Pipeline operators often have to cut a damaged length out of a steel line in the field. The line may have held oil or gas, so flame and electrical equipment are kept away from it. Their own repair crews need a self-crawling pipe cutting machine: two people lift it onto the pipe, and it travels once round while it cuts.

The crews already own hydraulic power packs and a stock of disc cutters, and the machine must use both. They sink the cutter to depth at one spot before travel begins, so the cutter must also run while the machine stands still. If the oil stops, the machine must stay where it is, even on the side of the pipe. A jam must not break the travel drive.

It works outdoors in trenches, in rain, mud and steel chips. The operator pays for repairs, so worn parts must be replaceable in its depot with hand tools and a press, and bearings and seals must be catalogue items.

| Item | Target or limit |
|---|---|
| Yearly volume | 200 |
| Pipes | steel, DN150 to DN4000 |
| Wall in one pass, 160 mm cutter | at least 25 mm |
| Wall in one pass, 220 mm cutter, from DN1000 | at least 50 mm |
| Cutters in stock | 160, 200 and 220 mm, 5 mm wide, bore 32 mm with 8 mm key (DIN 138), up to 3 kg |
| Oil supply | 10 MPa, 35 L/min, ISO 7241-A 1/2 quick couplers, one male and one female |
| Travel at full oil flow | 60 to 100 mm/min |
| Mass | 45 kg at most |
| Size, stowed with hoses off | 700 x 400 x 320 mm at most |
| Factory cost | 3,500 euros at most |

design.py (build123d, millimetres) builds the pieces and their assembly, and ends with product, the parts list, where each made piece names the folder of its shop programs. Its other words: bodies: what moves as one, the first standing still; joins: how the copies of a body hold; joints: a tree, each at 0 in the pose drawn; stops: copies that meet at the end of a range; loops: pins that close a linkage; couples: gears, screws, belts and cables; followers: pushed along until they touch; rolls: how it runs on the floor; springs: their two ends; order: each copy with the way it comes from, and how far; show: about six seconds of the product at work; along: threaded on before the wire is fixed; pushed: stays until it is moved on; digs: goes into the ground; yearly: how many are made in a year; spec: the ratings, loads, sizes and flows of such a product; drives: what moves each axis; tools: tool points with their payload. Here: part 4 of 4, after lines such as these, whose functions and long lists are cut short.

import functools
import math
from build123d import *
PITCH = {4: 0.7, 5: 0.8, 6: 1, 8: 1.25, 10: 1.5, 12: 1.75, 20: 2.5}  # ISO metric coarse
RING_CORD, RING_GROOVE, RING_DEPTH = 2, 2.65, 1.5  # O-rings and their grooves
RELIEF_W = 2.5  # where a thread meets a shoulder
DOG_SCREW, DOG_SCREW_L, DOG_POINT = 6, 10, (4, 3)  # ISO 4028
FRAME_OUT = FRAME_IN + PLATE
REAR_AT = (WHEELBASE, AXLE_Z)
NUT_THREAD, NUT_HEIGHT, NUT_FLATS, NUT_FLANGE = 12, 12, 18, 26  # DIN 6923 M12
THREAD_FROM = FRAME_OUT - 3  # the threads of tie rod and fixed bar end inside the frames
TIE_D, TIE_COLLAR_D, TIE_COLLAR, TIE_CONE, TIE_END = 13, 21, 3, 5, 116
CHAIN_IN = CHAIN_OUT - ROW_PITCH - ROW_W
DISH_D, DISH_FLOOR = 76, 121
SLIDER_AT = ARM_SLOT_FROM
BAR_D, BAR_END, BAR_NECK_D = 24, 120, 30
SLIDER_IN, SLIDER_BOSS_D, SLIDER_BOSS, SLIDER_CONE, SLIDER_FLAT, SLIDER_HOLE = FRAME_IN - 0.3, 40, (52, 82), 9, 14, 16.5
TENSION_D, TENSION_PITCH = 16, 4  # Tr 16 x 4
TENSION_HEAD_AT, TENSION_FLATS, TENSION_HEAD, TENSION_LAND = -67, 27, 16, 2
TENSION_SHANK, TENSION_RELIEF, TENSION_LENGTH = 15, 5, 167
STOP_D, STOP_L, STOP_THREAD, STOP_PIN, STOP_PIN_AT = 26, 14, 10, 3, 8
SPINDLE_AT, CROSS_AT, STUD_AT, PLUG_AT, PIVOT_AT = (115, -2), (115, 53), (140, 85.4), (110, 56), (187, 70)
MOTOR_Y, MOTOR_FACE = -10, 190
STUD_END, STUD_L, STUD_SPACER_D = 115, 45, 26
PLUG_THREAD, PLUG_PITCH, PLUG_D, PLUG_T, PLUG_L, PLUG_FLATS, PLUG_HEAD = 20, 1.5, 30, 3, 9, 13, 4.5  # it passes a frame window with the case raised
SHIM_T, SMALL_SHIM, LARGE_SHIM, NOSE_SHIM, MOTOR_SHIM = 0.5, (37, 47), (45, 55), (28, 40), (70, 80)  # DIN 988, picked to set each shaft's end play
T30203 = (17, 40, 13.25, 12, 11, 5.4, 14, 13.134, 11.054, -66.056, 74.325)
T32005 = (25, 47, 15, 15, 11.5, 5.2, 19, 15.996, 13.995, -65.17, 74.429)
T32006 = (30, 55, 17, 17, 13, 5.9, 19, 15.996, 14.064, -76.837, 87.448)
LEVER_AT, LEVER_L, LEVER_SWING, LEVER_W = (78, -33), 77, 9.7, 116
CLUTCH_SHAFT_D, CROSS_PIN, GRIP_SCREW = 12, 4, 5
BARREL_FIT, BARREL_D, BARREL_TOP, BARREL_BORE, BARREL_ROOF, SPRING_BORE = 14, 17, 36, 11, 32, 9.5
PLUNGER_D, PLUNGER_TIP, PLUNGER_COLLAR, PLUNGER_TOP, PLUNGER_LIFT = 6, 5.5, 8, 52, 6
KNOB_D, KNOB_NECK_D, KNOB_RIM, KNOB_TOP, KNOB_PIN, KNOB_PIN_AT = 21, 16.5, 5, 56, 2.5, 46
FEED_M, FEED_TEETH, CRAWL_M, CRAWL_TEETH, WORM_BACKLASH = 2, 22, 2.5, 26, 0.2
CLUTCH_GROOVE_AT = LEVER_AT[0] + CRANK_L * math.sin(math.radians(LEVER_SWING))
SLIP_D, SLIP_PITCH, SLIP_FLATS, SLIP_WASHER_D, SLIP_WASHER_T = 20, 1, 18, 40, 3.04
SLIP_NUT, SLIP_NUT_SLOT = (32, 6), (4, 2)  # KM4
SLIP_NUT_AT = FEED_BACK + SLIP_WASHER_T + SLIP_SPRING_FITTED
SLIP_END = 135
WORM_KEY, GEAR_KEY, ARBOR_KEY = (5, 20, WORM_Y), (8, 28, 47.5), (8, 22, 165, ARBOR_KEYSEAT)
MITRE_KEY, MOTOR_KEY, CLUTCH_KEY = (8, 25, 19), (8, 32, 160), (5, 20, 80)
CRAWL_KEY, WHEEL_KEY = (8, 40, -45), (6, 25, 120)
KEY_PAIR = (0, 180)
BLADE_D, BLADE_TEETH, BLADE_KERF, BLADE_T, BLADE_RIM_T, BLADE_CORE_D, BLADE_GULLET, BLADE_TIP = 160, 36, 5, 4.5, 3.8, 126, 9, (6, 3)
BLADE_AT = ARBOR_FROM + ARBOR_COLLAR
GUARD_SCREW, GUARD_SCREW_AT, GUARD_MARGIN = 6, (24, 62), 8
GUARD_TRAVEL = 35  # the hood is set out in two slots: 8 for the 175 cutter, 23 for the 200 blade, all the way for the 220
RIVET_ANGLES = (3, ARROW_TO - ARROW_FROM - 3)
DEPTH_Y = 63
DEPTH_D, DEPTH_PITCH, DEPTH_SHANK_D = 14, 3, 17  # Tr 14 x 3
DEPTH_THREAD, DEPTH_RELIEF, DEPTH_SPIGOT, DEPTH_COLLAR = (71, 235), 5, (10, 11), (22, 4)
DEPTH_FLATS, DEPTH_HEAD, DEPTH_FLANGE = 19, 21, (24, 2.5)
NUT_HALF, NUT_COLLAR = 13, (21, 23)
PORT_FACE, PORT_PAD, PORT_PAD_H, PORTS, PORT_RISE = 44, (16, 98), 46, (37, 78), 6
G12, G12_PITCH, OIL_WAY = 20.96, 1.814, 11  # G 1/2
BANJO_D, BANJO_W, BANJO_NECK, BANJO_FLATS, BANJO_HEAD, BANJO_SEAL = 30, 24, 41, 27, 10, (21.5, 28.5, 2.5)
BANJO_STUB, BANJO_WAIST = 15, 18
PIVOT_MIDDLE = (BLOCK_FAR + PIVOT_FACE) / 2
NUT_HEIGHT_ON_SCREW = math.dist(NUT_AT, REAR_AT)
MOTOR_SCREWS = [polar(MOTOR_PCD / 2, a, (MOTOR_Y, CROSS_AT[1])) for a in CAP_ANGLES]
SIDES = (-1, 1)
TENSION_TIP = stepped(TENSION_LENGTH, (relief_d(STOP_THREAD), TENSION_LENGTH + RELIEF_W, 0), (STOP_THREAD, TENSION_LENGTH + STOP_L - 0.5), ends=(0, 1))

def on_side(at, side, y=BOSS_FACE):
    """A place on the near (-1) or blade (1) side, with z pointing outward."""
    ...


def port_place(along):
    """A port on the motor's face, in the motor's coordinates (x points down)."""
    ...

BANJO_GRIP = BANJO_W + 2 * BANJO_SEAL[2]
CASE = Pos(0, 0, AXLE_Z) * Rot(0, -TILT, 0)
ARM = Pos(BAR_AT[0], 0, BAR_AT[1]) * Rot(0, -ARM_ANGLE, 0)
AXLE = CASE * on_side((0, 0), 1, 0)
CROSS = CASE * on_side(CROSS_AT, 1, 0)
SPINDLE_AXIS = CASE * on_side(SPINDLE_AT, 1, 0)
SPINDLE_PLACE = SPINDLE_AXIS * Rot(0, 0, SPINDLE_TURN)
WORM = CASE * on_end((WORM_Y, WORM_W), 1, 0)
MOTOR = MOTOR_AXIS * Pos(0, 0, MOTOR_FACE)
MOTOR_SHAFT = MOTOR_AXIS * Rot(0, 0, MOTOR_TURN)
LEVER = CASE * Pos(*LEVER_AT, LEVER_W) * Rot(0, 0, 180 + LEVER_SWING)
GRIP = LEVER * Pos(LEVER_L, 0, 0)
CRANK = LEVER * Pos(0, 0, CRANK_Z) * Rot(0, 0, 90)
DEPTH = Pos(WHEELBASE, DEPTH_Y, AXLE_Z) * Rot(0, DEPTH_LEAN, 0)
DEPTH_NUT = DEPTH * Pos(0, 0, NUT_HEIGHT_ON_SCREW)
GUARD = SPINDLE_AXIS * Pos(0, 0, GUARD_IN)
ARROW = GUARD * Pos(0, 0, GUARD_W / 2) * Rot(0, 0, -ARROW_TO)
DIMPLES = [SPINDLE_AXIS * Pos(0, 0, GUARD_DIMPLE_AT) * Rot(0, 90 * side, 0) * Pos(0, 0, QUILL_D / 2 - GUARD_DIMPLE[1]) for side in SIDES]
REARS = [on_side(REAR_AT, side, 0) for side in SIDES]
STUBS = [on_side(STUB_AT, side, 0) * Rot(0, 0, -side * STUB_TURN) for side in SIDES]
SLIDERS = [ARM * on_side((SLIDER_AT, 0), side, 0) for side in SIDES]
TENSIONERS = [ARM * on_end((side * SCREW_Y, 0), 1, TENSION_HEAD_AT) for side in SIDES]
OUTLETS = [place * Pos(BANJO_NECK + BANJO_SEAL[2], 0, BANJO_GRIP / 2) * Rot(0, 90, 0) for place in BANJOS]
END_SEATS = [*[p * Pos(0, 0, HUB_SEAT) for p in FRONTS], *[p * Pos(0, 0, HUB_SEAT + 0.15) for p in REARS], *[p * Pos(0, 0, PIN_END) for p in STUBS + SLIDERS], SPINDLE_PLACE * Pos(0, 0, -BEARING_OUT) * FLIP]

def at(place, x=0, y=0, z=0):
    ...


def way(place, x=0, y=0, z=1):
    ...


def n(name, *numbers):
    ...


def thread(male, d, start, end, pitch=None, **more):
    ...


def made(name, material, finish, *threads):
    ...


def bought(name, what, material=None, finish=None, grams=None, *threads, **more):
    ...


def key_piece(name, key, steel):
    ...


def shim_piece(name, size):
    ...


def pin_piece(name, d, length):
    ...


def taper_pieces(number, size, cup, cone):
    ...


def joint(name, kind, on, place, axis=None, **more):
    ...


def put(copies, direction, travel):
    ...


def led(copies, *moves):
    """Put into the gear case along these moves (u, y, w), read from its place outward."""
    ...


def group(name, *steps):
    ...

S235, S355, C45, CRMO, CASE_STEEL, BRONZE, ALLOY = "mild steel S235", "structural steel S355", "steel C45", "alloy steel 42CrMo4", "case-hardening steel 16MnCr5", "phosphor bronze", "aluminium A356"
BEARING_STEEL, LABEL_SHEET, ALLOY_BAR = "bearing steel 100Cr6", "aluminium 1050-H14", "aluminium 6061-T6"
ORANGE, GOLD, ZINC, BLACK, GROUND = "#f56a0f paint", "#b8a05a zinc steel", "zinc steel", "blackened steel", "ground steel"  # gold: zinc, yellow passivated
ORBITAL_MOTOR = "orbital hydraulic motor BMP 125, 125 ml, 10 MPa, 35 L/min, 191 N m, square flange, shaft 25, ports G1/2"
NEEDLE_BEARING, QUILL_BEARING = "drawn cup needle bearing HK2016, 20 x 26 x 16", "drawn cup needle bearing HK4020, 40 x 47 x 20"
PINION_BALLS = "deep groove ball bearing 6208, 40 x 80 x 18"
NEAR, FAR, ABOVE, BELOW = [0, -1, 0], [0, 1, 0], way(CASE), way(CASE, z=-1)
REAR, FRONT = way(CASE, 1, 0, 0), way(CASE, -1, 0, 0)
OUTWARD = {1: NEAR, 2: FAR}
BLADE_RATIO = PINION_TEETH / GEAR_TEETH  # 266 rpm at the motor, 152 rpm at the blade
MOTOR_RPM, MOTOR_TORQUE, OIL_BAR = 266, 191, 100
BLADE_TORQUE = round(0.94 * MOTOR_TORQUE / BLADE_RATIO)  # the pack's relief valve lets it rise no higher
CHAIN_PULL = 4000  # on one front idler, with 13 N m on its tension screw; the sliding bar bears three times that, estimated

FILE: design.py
# Lowered, the 160 blade cuts 30 deep on DN4000 and the 220 blade 60; from DN2000 the banjos are swung rearward for that, so the hoses clear the pipe.
# Raised, the 160 blade clears pipes from DN200; on DN150 it still reaches 11 into the wall.
LOWERED = round(360 * (NUT_HEIGHT_ON_SCREW - NUT_HALF - DEPTH_THREAD[0] + DEPTH_RELIEF) / DEPTH_PITCH)  # the case 26 degrees down: the nut meets the shank
RAISED = round(360 * (NUT_HEIGHT_ON_SCREW + NUT_COLLAR[1] - DEPTH_THREAD[1]) / DEPTH_PITCH)  # the case 13 degrees up: the nut meets the head
SLIDER_BACK = TENSION_HEAD_AT + TENSION_LENGTH + STOP_L - SLIDER_AT - SLIDER_FLAT
TENSION_IN = 4  # the slide then has its 64, and the near stop ring clears the nose with the case raised
CLUTCH_STROKE = 2 * (CLUTCH_GROOVE_AT - LEVER_AT[0])

PIECES = [
    made("Side frame", S355, GOLD),
    made("Blade frame", S355, GOLD),

    made("Tie rod", C45, GOLD, *[thread(True, NUT_THREAD, s * THREAD_FROM, s * TIE_END) for s in SIDES]),
    made("Rear axle", C45, GOLD),
    made("Pivot bush", BRONZE, "bronze"),
    made("Wheel sleeve", BRONZE, "bronze"),
    made("Front wheel", C45, BLACK),
    made("Rear wheel", C45, BLACK),
    made("Wheel sprocket", C45, BLACK),
    made("Idler stub", C45, GOLD),
    made("Idler", C45, BLACK),
    made("Idler spacer", C45, BLACK),
    made("End washer", C45, BLACK),
    made("Fixed bar", C45, GOLD, *[thread(True, NUT_THREAD, s * THREAD_FROM, s * BAR_END) for s in SIDES]),
    made("Tension nut", BRONZE, "bronze"),
    made("Sliding bar", CRMO, GOLD),
    made("Tension screw", CRMO, GOLD, thread(True, STOP_THREAD, TENSION_LENGTH + RELIEF_W, TENSION_TIP[-1][1])),
    made("Screw collar", C45, ZINC),
    made("Stop ring", C45, GOLD, thread(False, STOP_THREAD, 0, STOP_L)),
    made("Gear case", ALLOY, ORANGE, thread(False, PLUG_THREAD, at(on_side(PLUG_AT, -1), z=-RING_GROOVE), at(on_side(PLUG_AT, -1), z=-PLUG_L), PLUG_PITCH)),
    made("Gasket", "rubber NBR", "black rubber"),
    made("Lid", ALLOY, ORANGE),
    made("Nameplate", LABEL_SHEET, "aluminium"),
    made("Switch plate", LABEL_SHEET, "aluminium"),
    made("Axle cap", C45, BLACK),
    made("Spindle cap", C45, BLACK),
    made("Cross shaft cap", C45, BLACK),
    made("Quill", C45, BLACK),
    made("Nose cap", C45, BLACK),
    made("Oil plug", C45, BLACK, thread(True, PLUG_THREAD, -PLUG_L, -RING_GROOVE, PLUG_PITCH)),
    made("Stud spacer", C45, BLACK),
    made("Mitre pinion", CASE_STEEL, "steel"),
    made("Mitre gear", CASE_STEEL, "steel"),
    made("Cross shaft", CASE_STEEL, GROUND),
    made("Thrust washer", BRONZE, "bronze"),
    made("Spindle", CASE_STEEL, GROUND),
    made("Spindle gear", CASE_STEEL, "steel"),
    made("Spindle spacer", C45, "steel"),
    made("Feed worm", CASE_STEEL, "steel"),
    made("Arbor collar", C45, ZINC),
    made("Arbor washer", C45, GOLD),
    made("Worm shaft", CASE_STEEL, GROUND),
    made("Clutch sleeve", CASE_STEEL, "steel"),
    made("Feed hub", CASE_STEEL, "steel", thread(True, SLIP_D, SLIP_NUT_AT - 1, SLIP_END, SLIP_PITCH)),
    made("Feed wheel", BRONZE, "bronze"),
    made("Slip washer", C45, "steel"),
    made("Front axle", CRMO, GROUND),
    made("Crawl wheel", BRONZE, "bronze"),
    made("Lever", C45, ZINC),
    made("Clutch shaft", C45, ZINC),
    made("Crank", C45, "steel"),
    made("Grip barrel", C45, GOLD),
    made("Plunger", C45, ZINC),
    made("Plunger spring", "stainless steel 304", "stainless steel"),
    made("Knob", C45, GOLD),
    made("Depth screw", CRMO, BLACK, thread(True, DEPTH_SPIGOT[0], DEPTH_THREAD[1] + RELIEF_W, DEPTH_THREAD[1] + DEPTH_SPIGOT[1])),
    made("Depth head", C45, GOLD, thread(False, DEPTH_SPIGOT[0], 0, DEPTH_HEAD)),
    made("Depth foot", C45, GOLD),
    made("Foot cover", C45, GOLD),
    made("Depth nut", BRONZE, "bronze"),
    made("Guard ring", ALLOY_BAR, "aluminium"),
    made("Guard plate", S235, ZINC),
    made("Guard hood", S235, ZINC),
    made("Arrow plate", LABEL_SHEET, "aluminium"),
    bought("Hydraulic motor", ORBITAL_MOTOR, "cast iron", ORANGE, 5700, *[thread(False, G12, at(port_place(along)), at(port_place(along), z=-16), G12_PITCH) for along in PORTS]),
    bought("Motor shaft", ORBITAL_MOTOR, CRMO, GROUND, 250),
    bought("Banjo", "banjo fitting G1/2, male outlet G1/2, 250 bar", S235, ZINC, None, thread(True, G12, (BANJO_NECK, 0, 0), (BANJO_NECK + BANJO_STUB, 0, 0), G12_PITCH)),
    bought("Banjo bolt", "banjo bolt G1/2, 250 bar", S235, ZINC, None, thread(True, G12, -BANJO_GRIP, -BANJO_GRIP - 13, G12_PITCH)),
    bought("Coupler socket", "hydraulic quick coupler ISO 7241-A 1/2, socket, G1/2", S235, ZINC, None, thread(False, G12, 0, 15, G12_PITCH)),
    bought("Coupler plug", "hydraulic quick coupler ISO 7241-A 1/2, plug, G1/2", S235, ZINC, None, thread(False, G12, 0, 15, G12_PITCH)),
    bought("Banjo seal", "copper sealing washer G1/2, 21.5 x 28.5 x 2.5", "copper", "copper"),
    bought("Plug seal", "flat sealing ring DIN 7603 8 x 14 x 1, copper, for M8", "copper", "copper"),
    bought("Lid screw seal", "flat sealing ring DIN 7603 6 x 10 x 1, copper, for M6", "copper", "copper"),
    bought("Blade", "carbide-tipped parting blade 160 x 5 x 32, 36 teeth", "tool steel O1", "bright steel"),  # the body is steel, the brazed tips are carbide
    taper_pieces(30203, T30203, 25, 50),
    taper_pieces(32005, T32005, 36, 74),
    taper_pieces(32006, T32006, 56, 114),
    bought("Needle bearing cup", NEEDLE_BEARING, "case-hardened sheet steel", "bright steel", 10.45),
    bought("Needle bearing needles", NEEDLE_BEARING, BEARING_STEEL, "bright steel", 8.55),
    bought("Quill bearing cup", QUILL_BEARING, "case-hardened sheet steel", "bright steel", 28.05),
    bought("Quill bearing needles", QUILL_BEARING, BEARING_STEEL, "bright steel", 22.95),
    bought("Pinion bearing outer ring", PINION_BALLS, BEARING_STEEL, GROUND, 255),
    bought("Pinion bearing inner ring", PINION_BALLS, BEARING_STEEL, GROUND, 115),
    bought("Axle bearing outer ring", "BEARING 6005"),
    bought("Axle bearing inner ring", "BEARING 6005"),
    bought("Idler bush", "sintered bronze bush 16 x 22 x 16", "sintered bronze", "bronze", 18.9),
    bought("Axle seal", "rotary shaft seal 25 x 40 x 7, type A, nbr", "rubber NBR", "black rubber", 11.8),
    bought("Spindle seal", "rotary shaft seal 40 x 52 x 7, type A, nbr", "rubber NBR", "black rubber", 13),
    bought("Cap O-ring", "ORING 44x2"),
    bought("Quill O-ring", "ORING 52x2"),
    bought("Nose O-ring", "ORING 37x2"),
    bought("Lever O-ring", "ORING 9x2"),
    bought("Plug O-ring", "ORING 18x2"),
    bought("Motor O-ring", "ORING 80x2"),
    bought("Flange nut", "serrated flange nut M12, class 8, zinc plated, DIN 6923", "steel, class 8", ZINC, 22.3, thread(False, NUT_THREAD, 0, NUT_HEIGHT)),
    bought("Slip spring", "disc spring 40 x 20.4 x 2.25 to DIN 2093, 3.15 high when free, pressed to 2.5 by 6300 N", "spring steel 51CrV4", BLACK, 16.42),
    bought("Slip nut", "slotted lock nut KM4, M20 x 1, DIN 981", "steel, class 5", "steel", 19, thread(False, SLIP_D, 0, SLIP_NUT[1], SLIP_PITCH)),
    bought("Spring washer", "spring lock washer M8, DIN 127 B, 8.1 x 14.8 x 2", "spring steel", BLACK, 1.64),
    *[bought(name, "set screw with dog point M6 x 10, ISO 4028, 45H", "steel, class 45H", BLACK, 1.3, thread(True, DOG_SCREW, 0, DOG_POINT[1] - DOG_SCREW_L)) for name in ("Pivot set screw", "Guard set screw")],
    *[bought(name, what, finish=BLACK) for name, what in (
        ("Sprocket screw", "ISO4762 M5x10"), ("Cap screw", "ISO4762 M5x10"), ("Stub screw", "ISO4762 M6x16"), ("Lid screw", "ISO4762 M6x16"), ("End screw", "ISO4762 M8x16"),
        ("Motor screw", "ISO4762 M10x30"), ("Foot screw", "ISO4762 M6x20"), ("Grip set screw", "ISO4026 M5x4"),
        ("Head set screw", "ISO4026 M10x10"), ("Guard screw", "ISO7380 M6x16"))],
    bought("Clamp stud", "stud M12 x 45 with hexagon socket, class 10.9", "steel, class 10.9", BLACK, None, thread(True, NUT_THREAD, 0, -STUD_L)),
    bought("Nose plug", "ISO4017 M8x10", finish=ZINC),
    # Drawn to 250 N m against the stopped motor, the nut clamps the blade with 62 kN: the keyed collars drive it by friction up to 380 N m.
    bought("Arbor nut", "ISO4032 M20", finish=ZINC),
    bought("Rivet", "RIVET 3x2"),
    bought("Plate pin", "grooved pin 2 x 4, round head, steel, ISO 8746", "mild steel", ZINC, 0.15),
    bought("Crank pin", "hardened dowel pin 8 m6 x 20, steel, ISO 8734", "hardened steel, 60 HRC", GROUND, 7.89),
    bought("Circlip", "shaft circlip DIN 471 14 x 1, groove 13.4 x 1.1", "spring steel", BLACK, 0.65, flexible=True),
    pin_piece("Ring pin", STOP_PIN, 24),
    pin_piece("Lever pin", CROSS_PIN, 20),
    pin_piece("Knob pin", KNOB_PIN, 16),
    *[key_piece(name, key, CRMO) for name, key in (("Mitre key", MITRE_KEY), ("Gear key", GEAR_KEY))],  # alloy steel, as their hubs are short
    *[key_piece(name, key, C45) for name, key in (("Motor key", MOTOR_KEY), ("Worm key", WORM_KEY), ("Spindle key", ARBOR_KEY), ("Axle key", CRAWL_KEY), ("Clutch key", CLUTCH_KEY), ("Wheel key", WHEEL_KEY))],
    shim_piece("Cap shim", SMALL_SHIM),
    shim_piece("Quill shim", LARGE_SHIM),
    shim_piece("Nose shim", NOSE_SHIM),
    shim_piece("Motor shim", MOTOR_SHIM),
]


def wheel_set(k):
    """The sprocket of wheel k and its screws."""
    return n("Wheel sprocket", k) + n("Sprocket screw", *range(3 * k - 2, 3 * k + 1))


def ends(*numbers):
    """The spindle's end, which is the last, has no spring washer."""
    return n("End washer", *numbers) + [f"Spring washer-{k}" for k in numbers if k < len(END_SEATS)] + n("End screw", *numbers)


BODIES = {
    "frame": n("Side frame"),
    "depth": [*n("Gear case"), *n("Gasket"), *n("Lid"), *n("Lid screw", *range(1, 9)), *n("Nameplate"), *n("Switch plate"), *n("Plate pin", *range(1, 7)), *n("Axle cap", 1, 2),
              *n("Spindle cap"), *n("Cross shaft cap"), *n("Quill"), *n("Nose cap"), *n("Plug seal"), *n("Nose plug"), *n("Cap screw", *range(1, 25)), *n("Cap O-ring", 1, 2, 3, 4),
              *n("Quill O-ring"), *n("Nose O-ring"), *n("Axle seal", 1, 2), *n("Spindle seal"), *n("Oil plug"), *n("Clamp stud", 1, 2), *n("Stud spacer", 1, 2),
              *n("Hydraulic motor"), *n("Motor screw", 1, 2, 3, 4), *n("Banjo seal", *range(1, 7)), *n("Banjo", 1, 2), *n("Banjo bolt", 1, 2), *n("Coupler socket"), *n("Coupler plug"),
              *n("Needle bearing cup"), *n("Taper bearing 32005 cup", 1, 2), *n("Taper bearing 32006 cup"), *n("Taper bearing 30203 cup", 1, 2), *n("Axle bearing outer ring", 1, 2),
              *n("Cap shim", 1, 2, 3, 4), *n("Quill shim"), *n("Nose shim"), *n("Plug O-ring"), *n("Motor O-ring"), *n("Lid screw seal"),
              *n("Thrust washer"), *n("Quill bearing cup"), *n("Pinion bearing outer ring"), *n("Motor shim"), *n("Pivot set screw"), *n("Guard ring"), *n("Guard set screw", 1, 2), *n("Guard screw", 1, 2)],
    "guard": [*n("Guard plate"), *n("Guard hood"), *n("Arrow plate"), *n("Rivet", 1, 2)],
    "near clamp": n("Flange nut", 5),
    "far clamp": n("Flange nut", 6),
    "motor": [*n("Motor shaft"), *n("Motor key"), *n("Mitre pinion"), *n("Pinion bearing inner ring")],
    "cross shaft": [*n("Cross shaft"), *n("Mitre gear"), *n("Mitre key", 1, 2), *n("Needle bearing needles"), *n("Taper bearing 32005 cone", 2)],
    "blade": [*n("Spindle"), *n("Spindle gear"), *n("Spindle spacer"), *n("Feed worm"), *n("Gear key", 1, 2), *n("Worm key"), *n("Spindle key"), *n("Arbor collar", 1, 2), *n("Arbor washer"), *n("Blade"), *n("Arbor nut"),
              *n("Taper bearing 32005 cone", 1), *n("Taper bearing 32006 cone"), *n("Quill bearing needles"), *ends(9)],
    "feed wheel": [*n("Feed wheel"), *n("Feed hub"), *n("Slip washer"), *n("Slip spring"), *n("Slip nut")],  # one body until it slips
    "worm shaft": [*n("Worm shaft"), *n("Taper bearing 30203 cone", 1, 2), *n("Clutch key", 1, 2), *n("Circlip")],
    "clutch": n("Clutch sleeve"),
    "crawl": [*n("Front axle"), *n("Crawl wheel"), *n("Axle key"), *n("Axle bearing inner ring", 1, 2), *n("Wheel key", 1, 2), *n("Front wheel", 1, 2), *wheel_set(1), *wheel_set(2), *ends(1, 2)],
    "near rear wheel": n("Rear wheel", 1) + wheel_set(3),
    "far rear wheel": n("Rear wheel", 2) + wheel_set(4),
    **{name: n("Idler", k) + n("Idler bush", k) for k, name in enumerate(("near top idler", "far top idler", "near front idler", "far front idler"), 1)},
    "tension": [*n("Sliding bar"), *n("Idler spacer", 1, 2), *ends(7, 8)],
    **{name: [*n("Tension screw", k), *n("Screw collar", k), *n("Stop ring", k), *n("Ring pin", k)] for k, name in enumerate(("near screw", "far screw"), 1)},
    "lever": [*n("Lever"), *n("Clutch shaft"), *n("Lever O-ring"), *n("Crank"), *n("Crank pin"), *n("Lever pin", 1, 2), *n("Grip barrel"), *n("Grip set screw"), *n("Plunger spring")],
    "plunger": [*n("Plunger"), *n("Knob"), *n("Knob pin")],
    "depth nut": n("Depth nut"),
    "depth screw": [*n("Depth screw"), *n("Depth head"), *n("Head set screw")],
    "foot swivel": [*n("Depth foot"), *n("Foot cover"), *n("Foot screw", 1, 2)],
}

SLACKENED = dict.fromkeys(("near screw", "far screw"), 360 * TENSION_IN / TENSION_PITCH)
UNCLAMPED = {"near clamp": 180, "far clamp": 180}
JOINTS = [
    joint("depth", "hinge", "frame", AXLE),  # follows the depth screw
    *[joint(name, "screw", "depth", CASE * on_side(STUD_AT, side, FRAME_OUT), pitch=PITCH[NUT_THREAD], range=[0, 360 * math.ceil((STUD_END - FRAME_OUT) / PITCH[NUT_THREAD])], comes_out=True)
      for name, side in zip(UNCLAMPED, SIDES)],
    joint("foot swivel", "hinge", "frame", on_side(REAR_AT, 1, DEPTH_Y)),
    joint("depth screw", "hinge", "foot swivel", DEPTH, range=[RAISED, LOWERED], after=UNCLAMPED, holds_by=["Flange nut-5", "Side frame-1"]),
    joint("depth nut", "slide", "foot swivel", DEPTH_NUT),
    joint("guard", "slide", "depth", GUARD * Pos(0, -GUARD_SCREW_AT[1], 0), ABOVE, range=[0, GUARD_TRAVEL], holds_by=["Guard plate-1", "Guard screw-1"]),
    joint("motor", "hinge", "depth", MOTOR),
    joint("cross shaft", "hinge", "depth", CROSS),
    joint("blade", "hinge", "depth", SPINDLE_AXIS),
    joint("worm shaft", "hinge", "depth", WORM),
    joint("feed wheel", "hinge", "depth", WORM * Pos(0, 0, SPINDLE_AT[0])),
    joint("clutch", "slide", "worm shaft", WORM * Pos(0, 0, CLUTCH_GROOVE_AT), range=[-CLUTCH_STROKE, 0]),
    joint("crawl", "hinge", "depth", AXLE),
    joint("lever", "hinge", "depth", LEVER, range=[-2 * LEVER_SWING, 0], after={"plunger": PLUNGER_LIFT}, holds_by=["Plunger-1", "Lid-1"]),
    joint("plunger", "slide", "lever", GRIP, range=[0, PLUNGER_LIFT]),
    *[joint(name, "hinge", "frame", place * Pos(0, 0, DISH_FLOOR), FAR) for name, place in zip(("near rear wheel", "far rear wheel"), REARS)],
    *[joint(name, "hinge", "frame", place * Pos(0, 0, CHAIN_IN + 8), FAR) for name, place in zip(("near top idler", "far top idler"), STUBS)],
    joint("tension", "slide", "frame", ARM * Pos(SLIDER_AT, 0, 0), way(ARM, 1, 0, 0), range=[0, SLIDER_BACK + TENSION_IN], after=SLACKENED, holds_by="load"),
    *[joint(name, "hinge", "tension", place * Pos(0, 0, CHAIN_IN + 8), FAR) for name, place in zip(("near front idler", "far front idler"), SLIDERS)],
    *[joint(name, "screw", "frame", place * Pos(0, 0, -TENSION_HEAD_AT), pitch=TENSION_PITCH, range=[-360 * SLIDER_BACK / TENSION_PITCH, 360 * TENSION_IN / TENSION_PITCH])
      for name, place in zip(SLACKENED, TENSIONERS)],
]

JOINS = [
    *[[a, b, "press"] for a, b in (
        ("Pivot bush-1", "Side frame-1"), ("Pivot bush-2", "Blade frame-1"), ("Needle bearing cup-1", "Gear case-1"), ("Spindle seal-1", "Quill-1"), ("Crank pin-1", "Crank-1"),
        ("Taper bearing 32005 cone-1", "Spindle-1"), ("Taper bearing 32005 cone-2", "Cross shaft-1"), ("Taper bearing 32006 cone-1", "Spindle-1"),
        ("Thrust washer-1", "Gear case-1"), ("Quill bearing cup-1", "Quill-1"), ("Pinion bearing inner ring-1", "Mitre pinion-1"), ("Lever pin-1", "Lever-1"), ("Lever pin-2", "Crank-1"), ("Knob pin-1", "Knob-1"),
        *[pair for k in (1, 2) for pair in ((f"Axle seal-{k}", f"Axle cap-{k}"), (f"Screw collar-{k}", f"Tension screw-{k}"), (f"Tension nut-{k}", "Fixed bar-1"), (f"Ring pin-{k}", f"Stop ring-{k}"),
                                            (f"Taper bearing 30203 cone-{k}", "Worm shaft-1"), (f"Axle bearing outer ring-{k}", "Gear case-1"))],
        *[(f"Idler bush-{k}", f"Idler-{k}") for k in range(1, 5)], *[(f"Plate pin-{k}", "Lid-1") for k in range(1, 7)])],
    # Thread locker: strong on the studs, the slip nut and the depth head; medium, which a key undoes again, on these and on all other screws
    *[[a, b, "glue"] for a, b in (
        ("Clamp stud-1", "Gear case-1"), ("Clamp stud-2", "Gear case-1"), ("Depth head-1", "Depth screw-1"), ("Pivot set screw-1", "Gear case-1"),
        ("Slip nut-1", "Feed hub-1"), ("Grip set screw-1", "Lever-1"), *[(f"Guard set screw-{k}", "Guard ring-1") for k in (1, 2)], *[(f"Motor screw-{k}", "Gear case-1") for k in range(1, 5)],
        *[(f"End screw-{k}", shaft) for k, shaft in enumerate(n("Front axle", 1, 1) + n("Rear axle", 1, 1) + n("Idler stub", 1, 2) + n("Sliding bar", 1, 1) + n("Spindle"), 1)])],
    ["Guard hood-1", "Guard plate-1", "weld"],
]


def wheel_steps(name, k, sprocket, out):
    return [group(f"wheel {sprocket}", {"put": n(name, k)}, put(wheel_set(sprocket)[:1], out, 40), put(wheel_set(sprocket)[1:], out, 35)), put([f"@wheel {sprocket}"], out, 45)]


def idler_steps(k, out):
    return [group(f"idler {k}", {"put": n("Idler", k)}, put(n("Idler bush", k), out, 30)), put([f"@idler {k}"], out, 30)]


def end_steps(k, out):
    return [put([copy], out, 30) for copy in ends(k)]


def cap_steps(name, k, kind, copy, screws, out, *pressed):
    """kind and copy name the cap's shim and O-ring; pressed: the bearing and seal that go in first."""
    label = f"{name.lower()} {k}"
    travel = 135 if name == "Quill" else 60
    return [group(label, {"put": n(name, k)}, {"put": n(f"{kind} O-ring", copy), "in_place": "opened"}, *[put(copies, out, 40) for copies in pressed]),
            put(n(f"{kind} shim", copy), out, travel), put([f"@{label}"], out, travel), put(n("Cap screw", *screws), out, 25)]


def key_steps(name, shaft):
    return [put(n(name, k), way(shaft * Rot(0, 0, turn), 1, 0, 0), 15) for k, turn in enumerate(KEY_PAIR, 1)]


def taper(number, k):
    return n(f"Taper bearing {number} cup", k) + n(f"Taper bearing {number} cone", k)


SCREW_UP = way(DEPTH)
ARM_BACK, ARM_FORWARD = way(ARM, 1, 0, 0), way(ARM, -1, 0, 0)
ORDER = [
    {"put": n("Gear case")},
    put(n("Needle bearing cup") + n("Needle bearing needles"), FAR, 110),
    put(n("Thrust washer"), FAR, 90),
    # spindle
    led(n("Feed worm"), (0, 2, 0), (-15, 0, 0), (0, 0, 140)),
    put(n("Spindle spacer"), FAR, 140),
    led(n("Spindle gear"), (-52, 0, 30), (0, -14, 0), (0, 0, 130)),
    group("spindle", {"put": n("Spindle")}, put(taper(32006, 1), NEAR, 170), *key_steps("Gear key", SPINDLE_PLACE), put(n("Worm key"), way(SPINDLE_PLACE, 1, 0, 0), 15)),
    put(["@spindle"], FAR, 180),
    put(taper(32005, 1), NEAR, 30),
    *end_steps(9, NEAR),
    *cap_steps("Spindle cap", 1, "Cap", 3, range(5, 9), NEAR),
    *cap_steps("Quill", 1, "Quill", 1, range(16, 21), FAR, n("Quill bearing cup") + n("Quill bearing needles"), n("Spindle seal")),
    # cross shaft
    led(n("Mitre gear"), (0, 0.4, 0), (-20, 0, 4), (0, 0, 100)),
    group("cross shaft", {"put": n("Cross shaft")}, *key_steps("Mitre key", CROSS), put(taper(32005, 2), FAR, 25)),
    put(["@cross shaft"], FAR, 110),
    *cap_steps("Cross shaft cap", 1, "Cap", 4, range(13, 16), FAR),
    # worm shaft and clutch
    group("slip hub", {"put": n("Feed hub")}, *[put(n(name), REAR, 35) for name in ("Feed wheel", "Slip washer", "Slip spring", "Slip nut")]),
    led(["@slip hub"], (0, 0, 6), (0, 7.5, 0), (-4, 0, 0), (0, 0, 80)),
    led(n("Clutch sleeve"), (-6, 0, 0), (0, 8, 0), (0, 0, 80)),
    group("worm shaft", {"put": n("Worm shaft")}, put(taper(30203, 1), FRONT, 25), put(taper(30203, 2), REAR, 110), *key_steps("Clutch key", WORM)),
    put(["@worm shaft"], FRONT, 210),
    led(n("Circlip"), (5, 0, 0), (0, 22, 17), (-8, 0, 0), (0, 0, 60)),
    *cap_steps("Nose cap", 1, "Nose", 1, range(21, 25), FRONT),
    put(n("Plug seal"), FRONT, 10),
    put(n("Nose plug"), FRONT, 20),
    # crawl axle
    led(n("Crawl wheel"), (0.06, 0.7, -3.1), (2.4, 30, 0), (4.5, 19, 3), (0, 0, 150)),  # it is lifted into mesh from below
    group("front axle", {"put": n("Front axle")}, put(n("Axle key"), way(AXLE, 1, 0, 0), 15)),
    put(["@front axle"], FAR, 230),
    *[step for k, out in OUTWARD.items() for step in (put(n("Axle bearing outer ring", k) + n("Axle bearing inner ring", k), out, 80),
                                                      *cap_steps("Axle cap", k, "Cap", k, range(8 * k - 7, 8 * k - 3), out, n("Axle seal", k)))],
    group("oil plug", {"put": n("Oil plug")}, {"put": n("Plug O-ring"), "in_place": "opened"}),
    put(["@oil plug"], NEAR, 20),
    # motor
    group("pinion", {"put": n("Mitre pinion")}, put(n("Pinion bearing outer ring") + n("Pinion bearing inner ring"), REAR, 25)),
    put(["@pinion"], REAR, 70),
    put(n("Motor shim"), REAR, 25),
    group("motor", {"put": n("Hydraulic motor") + n("Motor shaft")}, put(n("Motor key"), way(MOTOR_SHAFT, 1, 0, 0), 15), put(n("Motor O-ring"), FRONT, 70)),
    put(["@motor"], REAR, 70),
    *[led(n("Motor screw", k), (32, 0, 0), (0, y - MOTOR_Y, w - CROSS_AT[1])) for k, (y, w) in enumerate(MOTOR_SCREWS, 1)],
    *[step for k, name in enumerate(("Coupler socket", "Coupler plug"), 1) for step in (
        group(f"coupler {k}", {"put": n("Banjo", k)}, put(n("Banjo seal", k + 4), way(OUTLETS[k - 1]), 20), put(n(name), way(OUTLETS[k - 1]), 20)),
        put(n("Banjo seal", 2 * k - 1), NEAR, 10), put([f"@coupler {k}"], NEAR, 70), put(n("Banjo seal", 2 * k), NEAR, 10), put(n("Banjo bolt", k), NEAR, 50))],
    # lid and lever
    group("lever", {"put": n("Lever")}, put(n("Grip barrel"), ABOVE, 25), put(n("Grip set screw"), way(GRIP, 0, -1, 0), 10), put(n("Plunger spring"), BELOW, 40), put(n("Plunger"), BELOW, 60),
          put(n("Knob"), ABOVE, 25), put(n("Knob pin"), way(GRIP, 0, 1, 0), 25)),
    group("crank", {"put": n("Crank")}, put(n("Crank pin"), BELOW, 20), put(n("Clutch shaft"), ABOVE, 20), put(n("Lever pin", 2), way(CRANK, 0, 1, 0), 30), {"put": n("Lever O-ring"), "in_place": "opened"}),
    group("lid", {"put": n("Lid")}, put(n("Nameplate") + n("Switch plate"), ABOVE, 15), put(n("Plate pin", *range(1, 7)), ABOVE, 10), put(["@crank"], BELOW, 55), put(["@lever"], ABOVE, 25),
          put(n("Lever pin", 1), way(LEVER, 0, 1, 0), 30)),
    put(n("Gasket"), ABOVE, 10),
    put(["@lid"], ABOVE, 50),
    put(n("Lid screw seal"), ABOVE, 15),
    put(n("Lid screw", *range(1, 9)), ABOVE, 25),
    *[step for k, out in OUTWARD.items() for step in (put(n("Clamp stud", k), out, 25), put(n("Stud spacer", k), out, 35))],
    # depth screw
    group("depth screw", {"put": n("Depth foot")}, put(n("Depth screw"), SCREW_UP, 20), put(n("Foot cover"), SCREW_UP, 240), put(n("Foot screw", 1, 2), SCREW_UP, 30),
          {**put(n("Depth nut"), SCREW_UP, 90), "lead": DEPTH_PITCH, "at": at(DEPTH_NUT)}, put(n("Depth head"), SCREW_UP, 20), put(n("Head set screw"), SCREW_UP, 20)),
    put(["@depth screw"], FAR, 60),
    put(n("Pivot set screw"), ABOVE, 15),
    put(n("Rear axle"), NEAR, 220),
    # frames
    *[group(name.lower(), {"put": n(name)}, put(n("Pivot bush", k), OUTWARD[k], 20), put(n("Idler stub", k), OUTWARD[k], 20), put(n("Stub screw", *range(4 * k - 3, 4 * k + 1)), OUTWARD[k], 30))
      for k, name in enumerate(("Side frame", "Blade frame"), 1)],
    put(["@side frame"], NEAR, 50),
    put(n("Tie rod"), FAR, 30),
    group("tensioner", {"put": n("Fixed bar")}, put(n("Tension nut", 1, 2), ARM_FORWARD, 35),
          *[step for k in (1, 2) for step in (group(f"screw {k}", {"put": n("Tension screw", k)}, put(n("Screw collar", k), ARM_BACK, 190)),
                                              {**put([f"@screw {k}"], ARM_FORWARD, 140), "lead": TENSION_PITCH, "at": at(TENSIONERS[k - 1])})],
          put(n("Sliding bar"), ARM_BACK, 100), put(n("Stop ring", 1, 2), ARM_BACK, 20), put(n("Ring pin", 1), NEAR, 30), put(n("Ring pin", 2), FAR, 30)),
    led(["@tensioner"], (0, 50, 0), way(CASE.inverse() * ARM, -120, 0, 0)),
    put(["@blade frame"], FAR, 130),
    put(n("Flange nut", 1, 3, 5), NEAR, 25),
    put(n("Flange nut", 2, 4, 6), FAR, 25),
    # wheels and idlers
    put(n("Wheel key", 1, 2), way(AXLE, 1, 0, 0), 15),
    *[step for k, out in OUTWARD.items() for step in (
        *wheel_steps("Front wheel", k, k, out), *end_steps(k, out),
        put(n("Wheel sleeve", k), out, 40), *wheel_steps("Rear wheel", k, k + 2, out), *end_steps(k + 2, out),
        *idler_steps(k, out), *end_steps(k + 4, out),
        put(n("Idler spacer", k), out, 40), *idler_steps(k + 2, out), *end_steps(k + 6, out))],
    # guard and blade
    put(n("Guard ring"), FAR, 80),
    *[put(n("Guard set screw", k), way(place), 15) for k, place in enumerate(DIMPLES, 1)],
    group("guard", {"put": n("Guard plate")}, put(n("Guard hood"), ABOVE, 20), put(n("Arrow plate"), ABOVE, 10),
          *[put(n("Rivet", k), way(ARROW * Rot(0, 0, a), 1, 0, 0), 10) for k, a in enumerate(RIVET_ANGLES, 1)]),
    put(["@guard"], FAR, 80),
    put(n("Guard screw", 1, 2), FAR, 25),
    put(n("Spindle key"), way(SPINDLE_PLACE, 1, 0, 0), 15),
    *[put(copy, FAR, 60) for copy in (n("Arbor collar", 1), n("Blade"), n("Arbor collar", 2), n("Arbor washer"), n("Arbor nut"))],
]

product = {
    "name": "Self-crawling hydraulic pipe cutting machine",
    "yearly": 200,
    "pieces": {name: words for piece in PIECES for name, words in piece.items()},
    "bodies": BODIES,
    "joins": JOINS,
    "joints": JOINTS,
    "stops": [
        {"joint": "depth screw", "at": RAISED, "between": ["Depth nut-1", "Depth head-1"]},
        {"joint": "depth screw", "at": LOWERED, "between": ["Depth nut-1", "Depth screw-1"]},
        *[{"joint": "guard", "at": end, "between": ["Guard plate-1", "Guard screw-1"]} for end in (0, GUARD_TRAVEL)],
        {"joint": "lever", "at": 0, "between": ["Lever-1", "Lid-1"]},
        {"joint": "lever", "at": -2 * LEVER_SWING, "between": ["Lever-1", "Lid-1"]},
        {"joint": "plunger", "at": 0, "between": ["Knob-1", "Grip barrel-1"]},
        {"joint": "plunger", "at": PLUNGER_LIFT, "between": ["Plunger-1", "Grip barrel-1"]},
        {"joint": "tension", "at": 0, "between": ["Sliding bar-1", "Side frame-1"]},
        {"joint": "tension", "at": SLIDER_BACK + TENSION_IN, "between": ["Sliding bar-1", "Stop ring-1"]},
    ],
    "loops": [{"between": ["depth nut", "depth"], "at": at(DEPTH_NUT, y=PIVOT_MIDDLE - DEPTH_Y), "axis": FAR}],
    # The power runs from the motor to the blade; the first two gear pairs are read the other way, from the driven axis
    "couples": [
        {"follows": "depth nut", "drive": "depth screw", "ratio": -DEPTH_PITCH / 360, "between": ["Depth nut-1", "Depth screw-1"]},
        {"follows": "motor", "drive": "cross shaft", "ratio": -1, "between": ["Mitre pinion-1", "Mitre gear-1"]},
        {"follows": "cross shaft", "drive": "blade", "ratio": -1 / BLADE_RATIO, "between": ["Cross shaft-1", "Spindle gear-1"]},
        {"follows": "feed wheel", "drive": "blade", "ratio": 1 / FEED_TEETH, "between": ["Feed wheel-1", "Feed worm-1"]},
        {"follows": "worm shaft", "drive": "feed wheel", "ratio": 1, "between": ["Clutch sleeve-1", "Feed hub-1"]},  # only while the dogs are in; with the lever over, the crawl stands
        {"follows": "crawl", "drive": "worm shaft", "ratio": -1 / CRAWL_TEETH, "between": ["Crawl wheel-1", "Worm shaft-1"]},
    ],
    "followers": [{"joint": "clutch", "between": ["Clutch sleeve-1", "Crank pin-1"], "pushed": True}],
    "rolls": {"along": [-1, 0, 0], "wheels": [["crawl", "Front wheel-1"], ["near rear wheel", "Rear wheel-1"], ["far rear wheel", "Rear wheel-2"]], "driven_by": "crawl"},
    "springs": [{"copy": "Plunger spring-1", "from": ["plunger", at(GRIP, z=PLUNGER_COLLAR)], "to": ["lever", at(GRIP, z=BARREL_ROOF)]}],
    # Supply: oil at 10 MPa and 35 L/min from the power pack, in by one G1/2 quick coupler and back by the other. The pack's valve starts and stops the
    # one motor, which turns the blade and, through the clutch, the wheels. The machine has no electrics and no cables.
    "drives": [{"joint": "blade", "by": ["Hydraulic motor-1", "Motor shaft-1"], "rated": BLADE_TORQUE, "peak": BLADE_TORQUE, "speed": round(6 * MOTOR_RPM * BLADE_RATIO)}],
    "tools": [{"on": "Spindle-1", "at": at(SPINDLE_AXIS, z=BLADE_AT + BLADE_T / 2), "payload_kg": 3}],  # the heaviest cutter, 175 x 20, estimated
    "digs": ["Blade-1"],  # into the pipe's wall
    "order": ORDER,
    "show": [
        {"move": SLACKENED, "seconds": 0.3},
        {"move": {"tension": SLIDER_BACK + TENSION_IN}, "seconds": 0.4},
        {"move": {**dict.fromkeys(SLACKENED, 0), "tension": SLIDER_BACK, **UNCLAMPED}, "seconds": 0.5},
        {"move": {"depth screw": -13 * 360}, "seconds": 0.6},
        {"move": {"depth screw": 12 * 360, "blade": 720}, "seconds": 1.2},
        {"move": dict.fromkeys(UNCLAMPED, 0), "seconds": 0.2},
        {"move": {"blade": 360 * FEED_TEETH * CRAWL_TEETH / 4}, "seconds": 2.6, "steady": True},
        {"move": UNCLAMPED, "seconds": 0.2},
        {"move": {"depth screw": 0}, "seconds": 0.6},
    ],
    "spec": {
        "grams": 37000,
        "mates": [["Hydraulic motor-1", "G1/2"]],
        "flows": [{"of": "oil", "bar": OIL_BAR, "in": at(OUTLETS[0], z=70), "out": at(OUTLETS[1], z=60), "bore": 8}],
        "loads": [{"in": "Hydraulic motor-1", "bar": OIL_BAR}, {"in": "Gear case-1", "bar": 0.3},  # the case holds its own oil bath, and only warms up
                  {"on": "Blade-1", "newtons": round(2000 * BLADE_TORQUE / BLADE_D), "way": [0, 0, 1]},
                  {"on": "Idler-3", "newtons": CHAIN_PULL, "way": ARM_BACK}],
    },
}
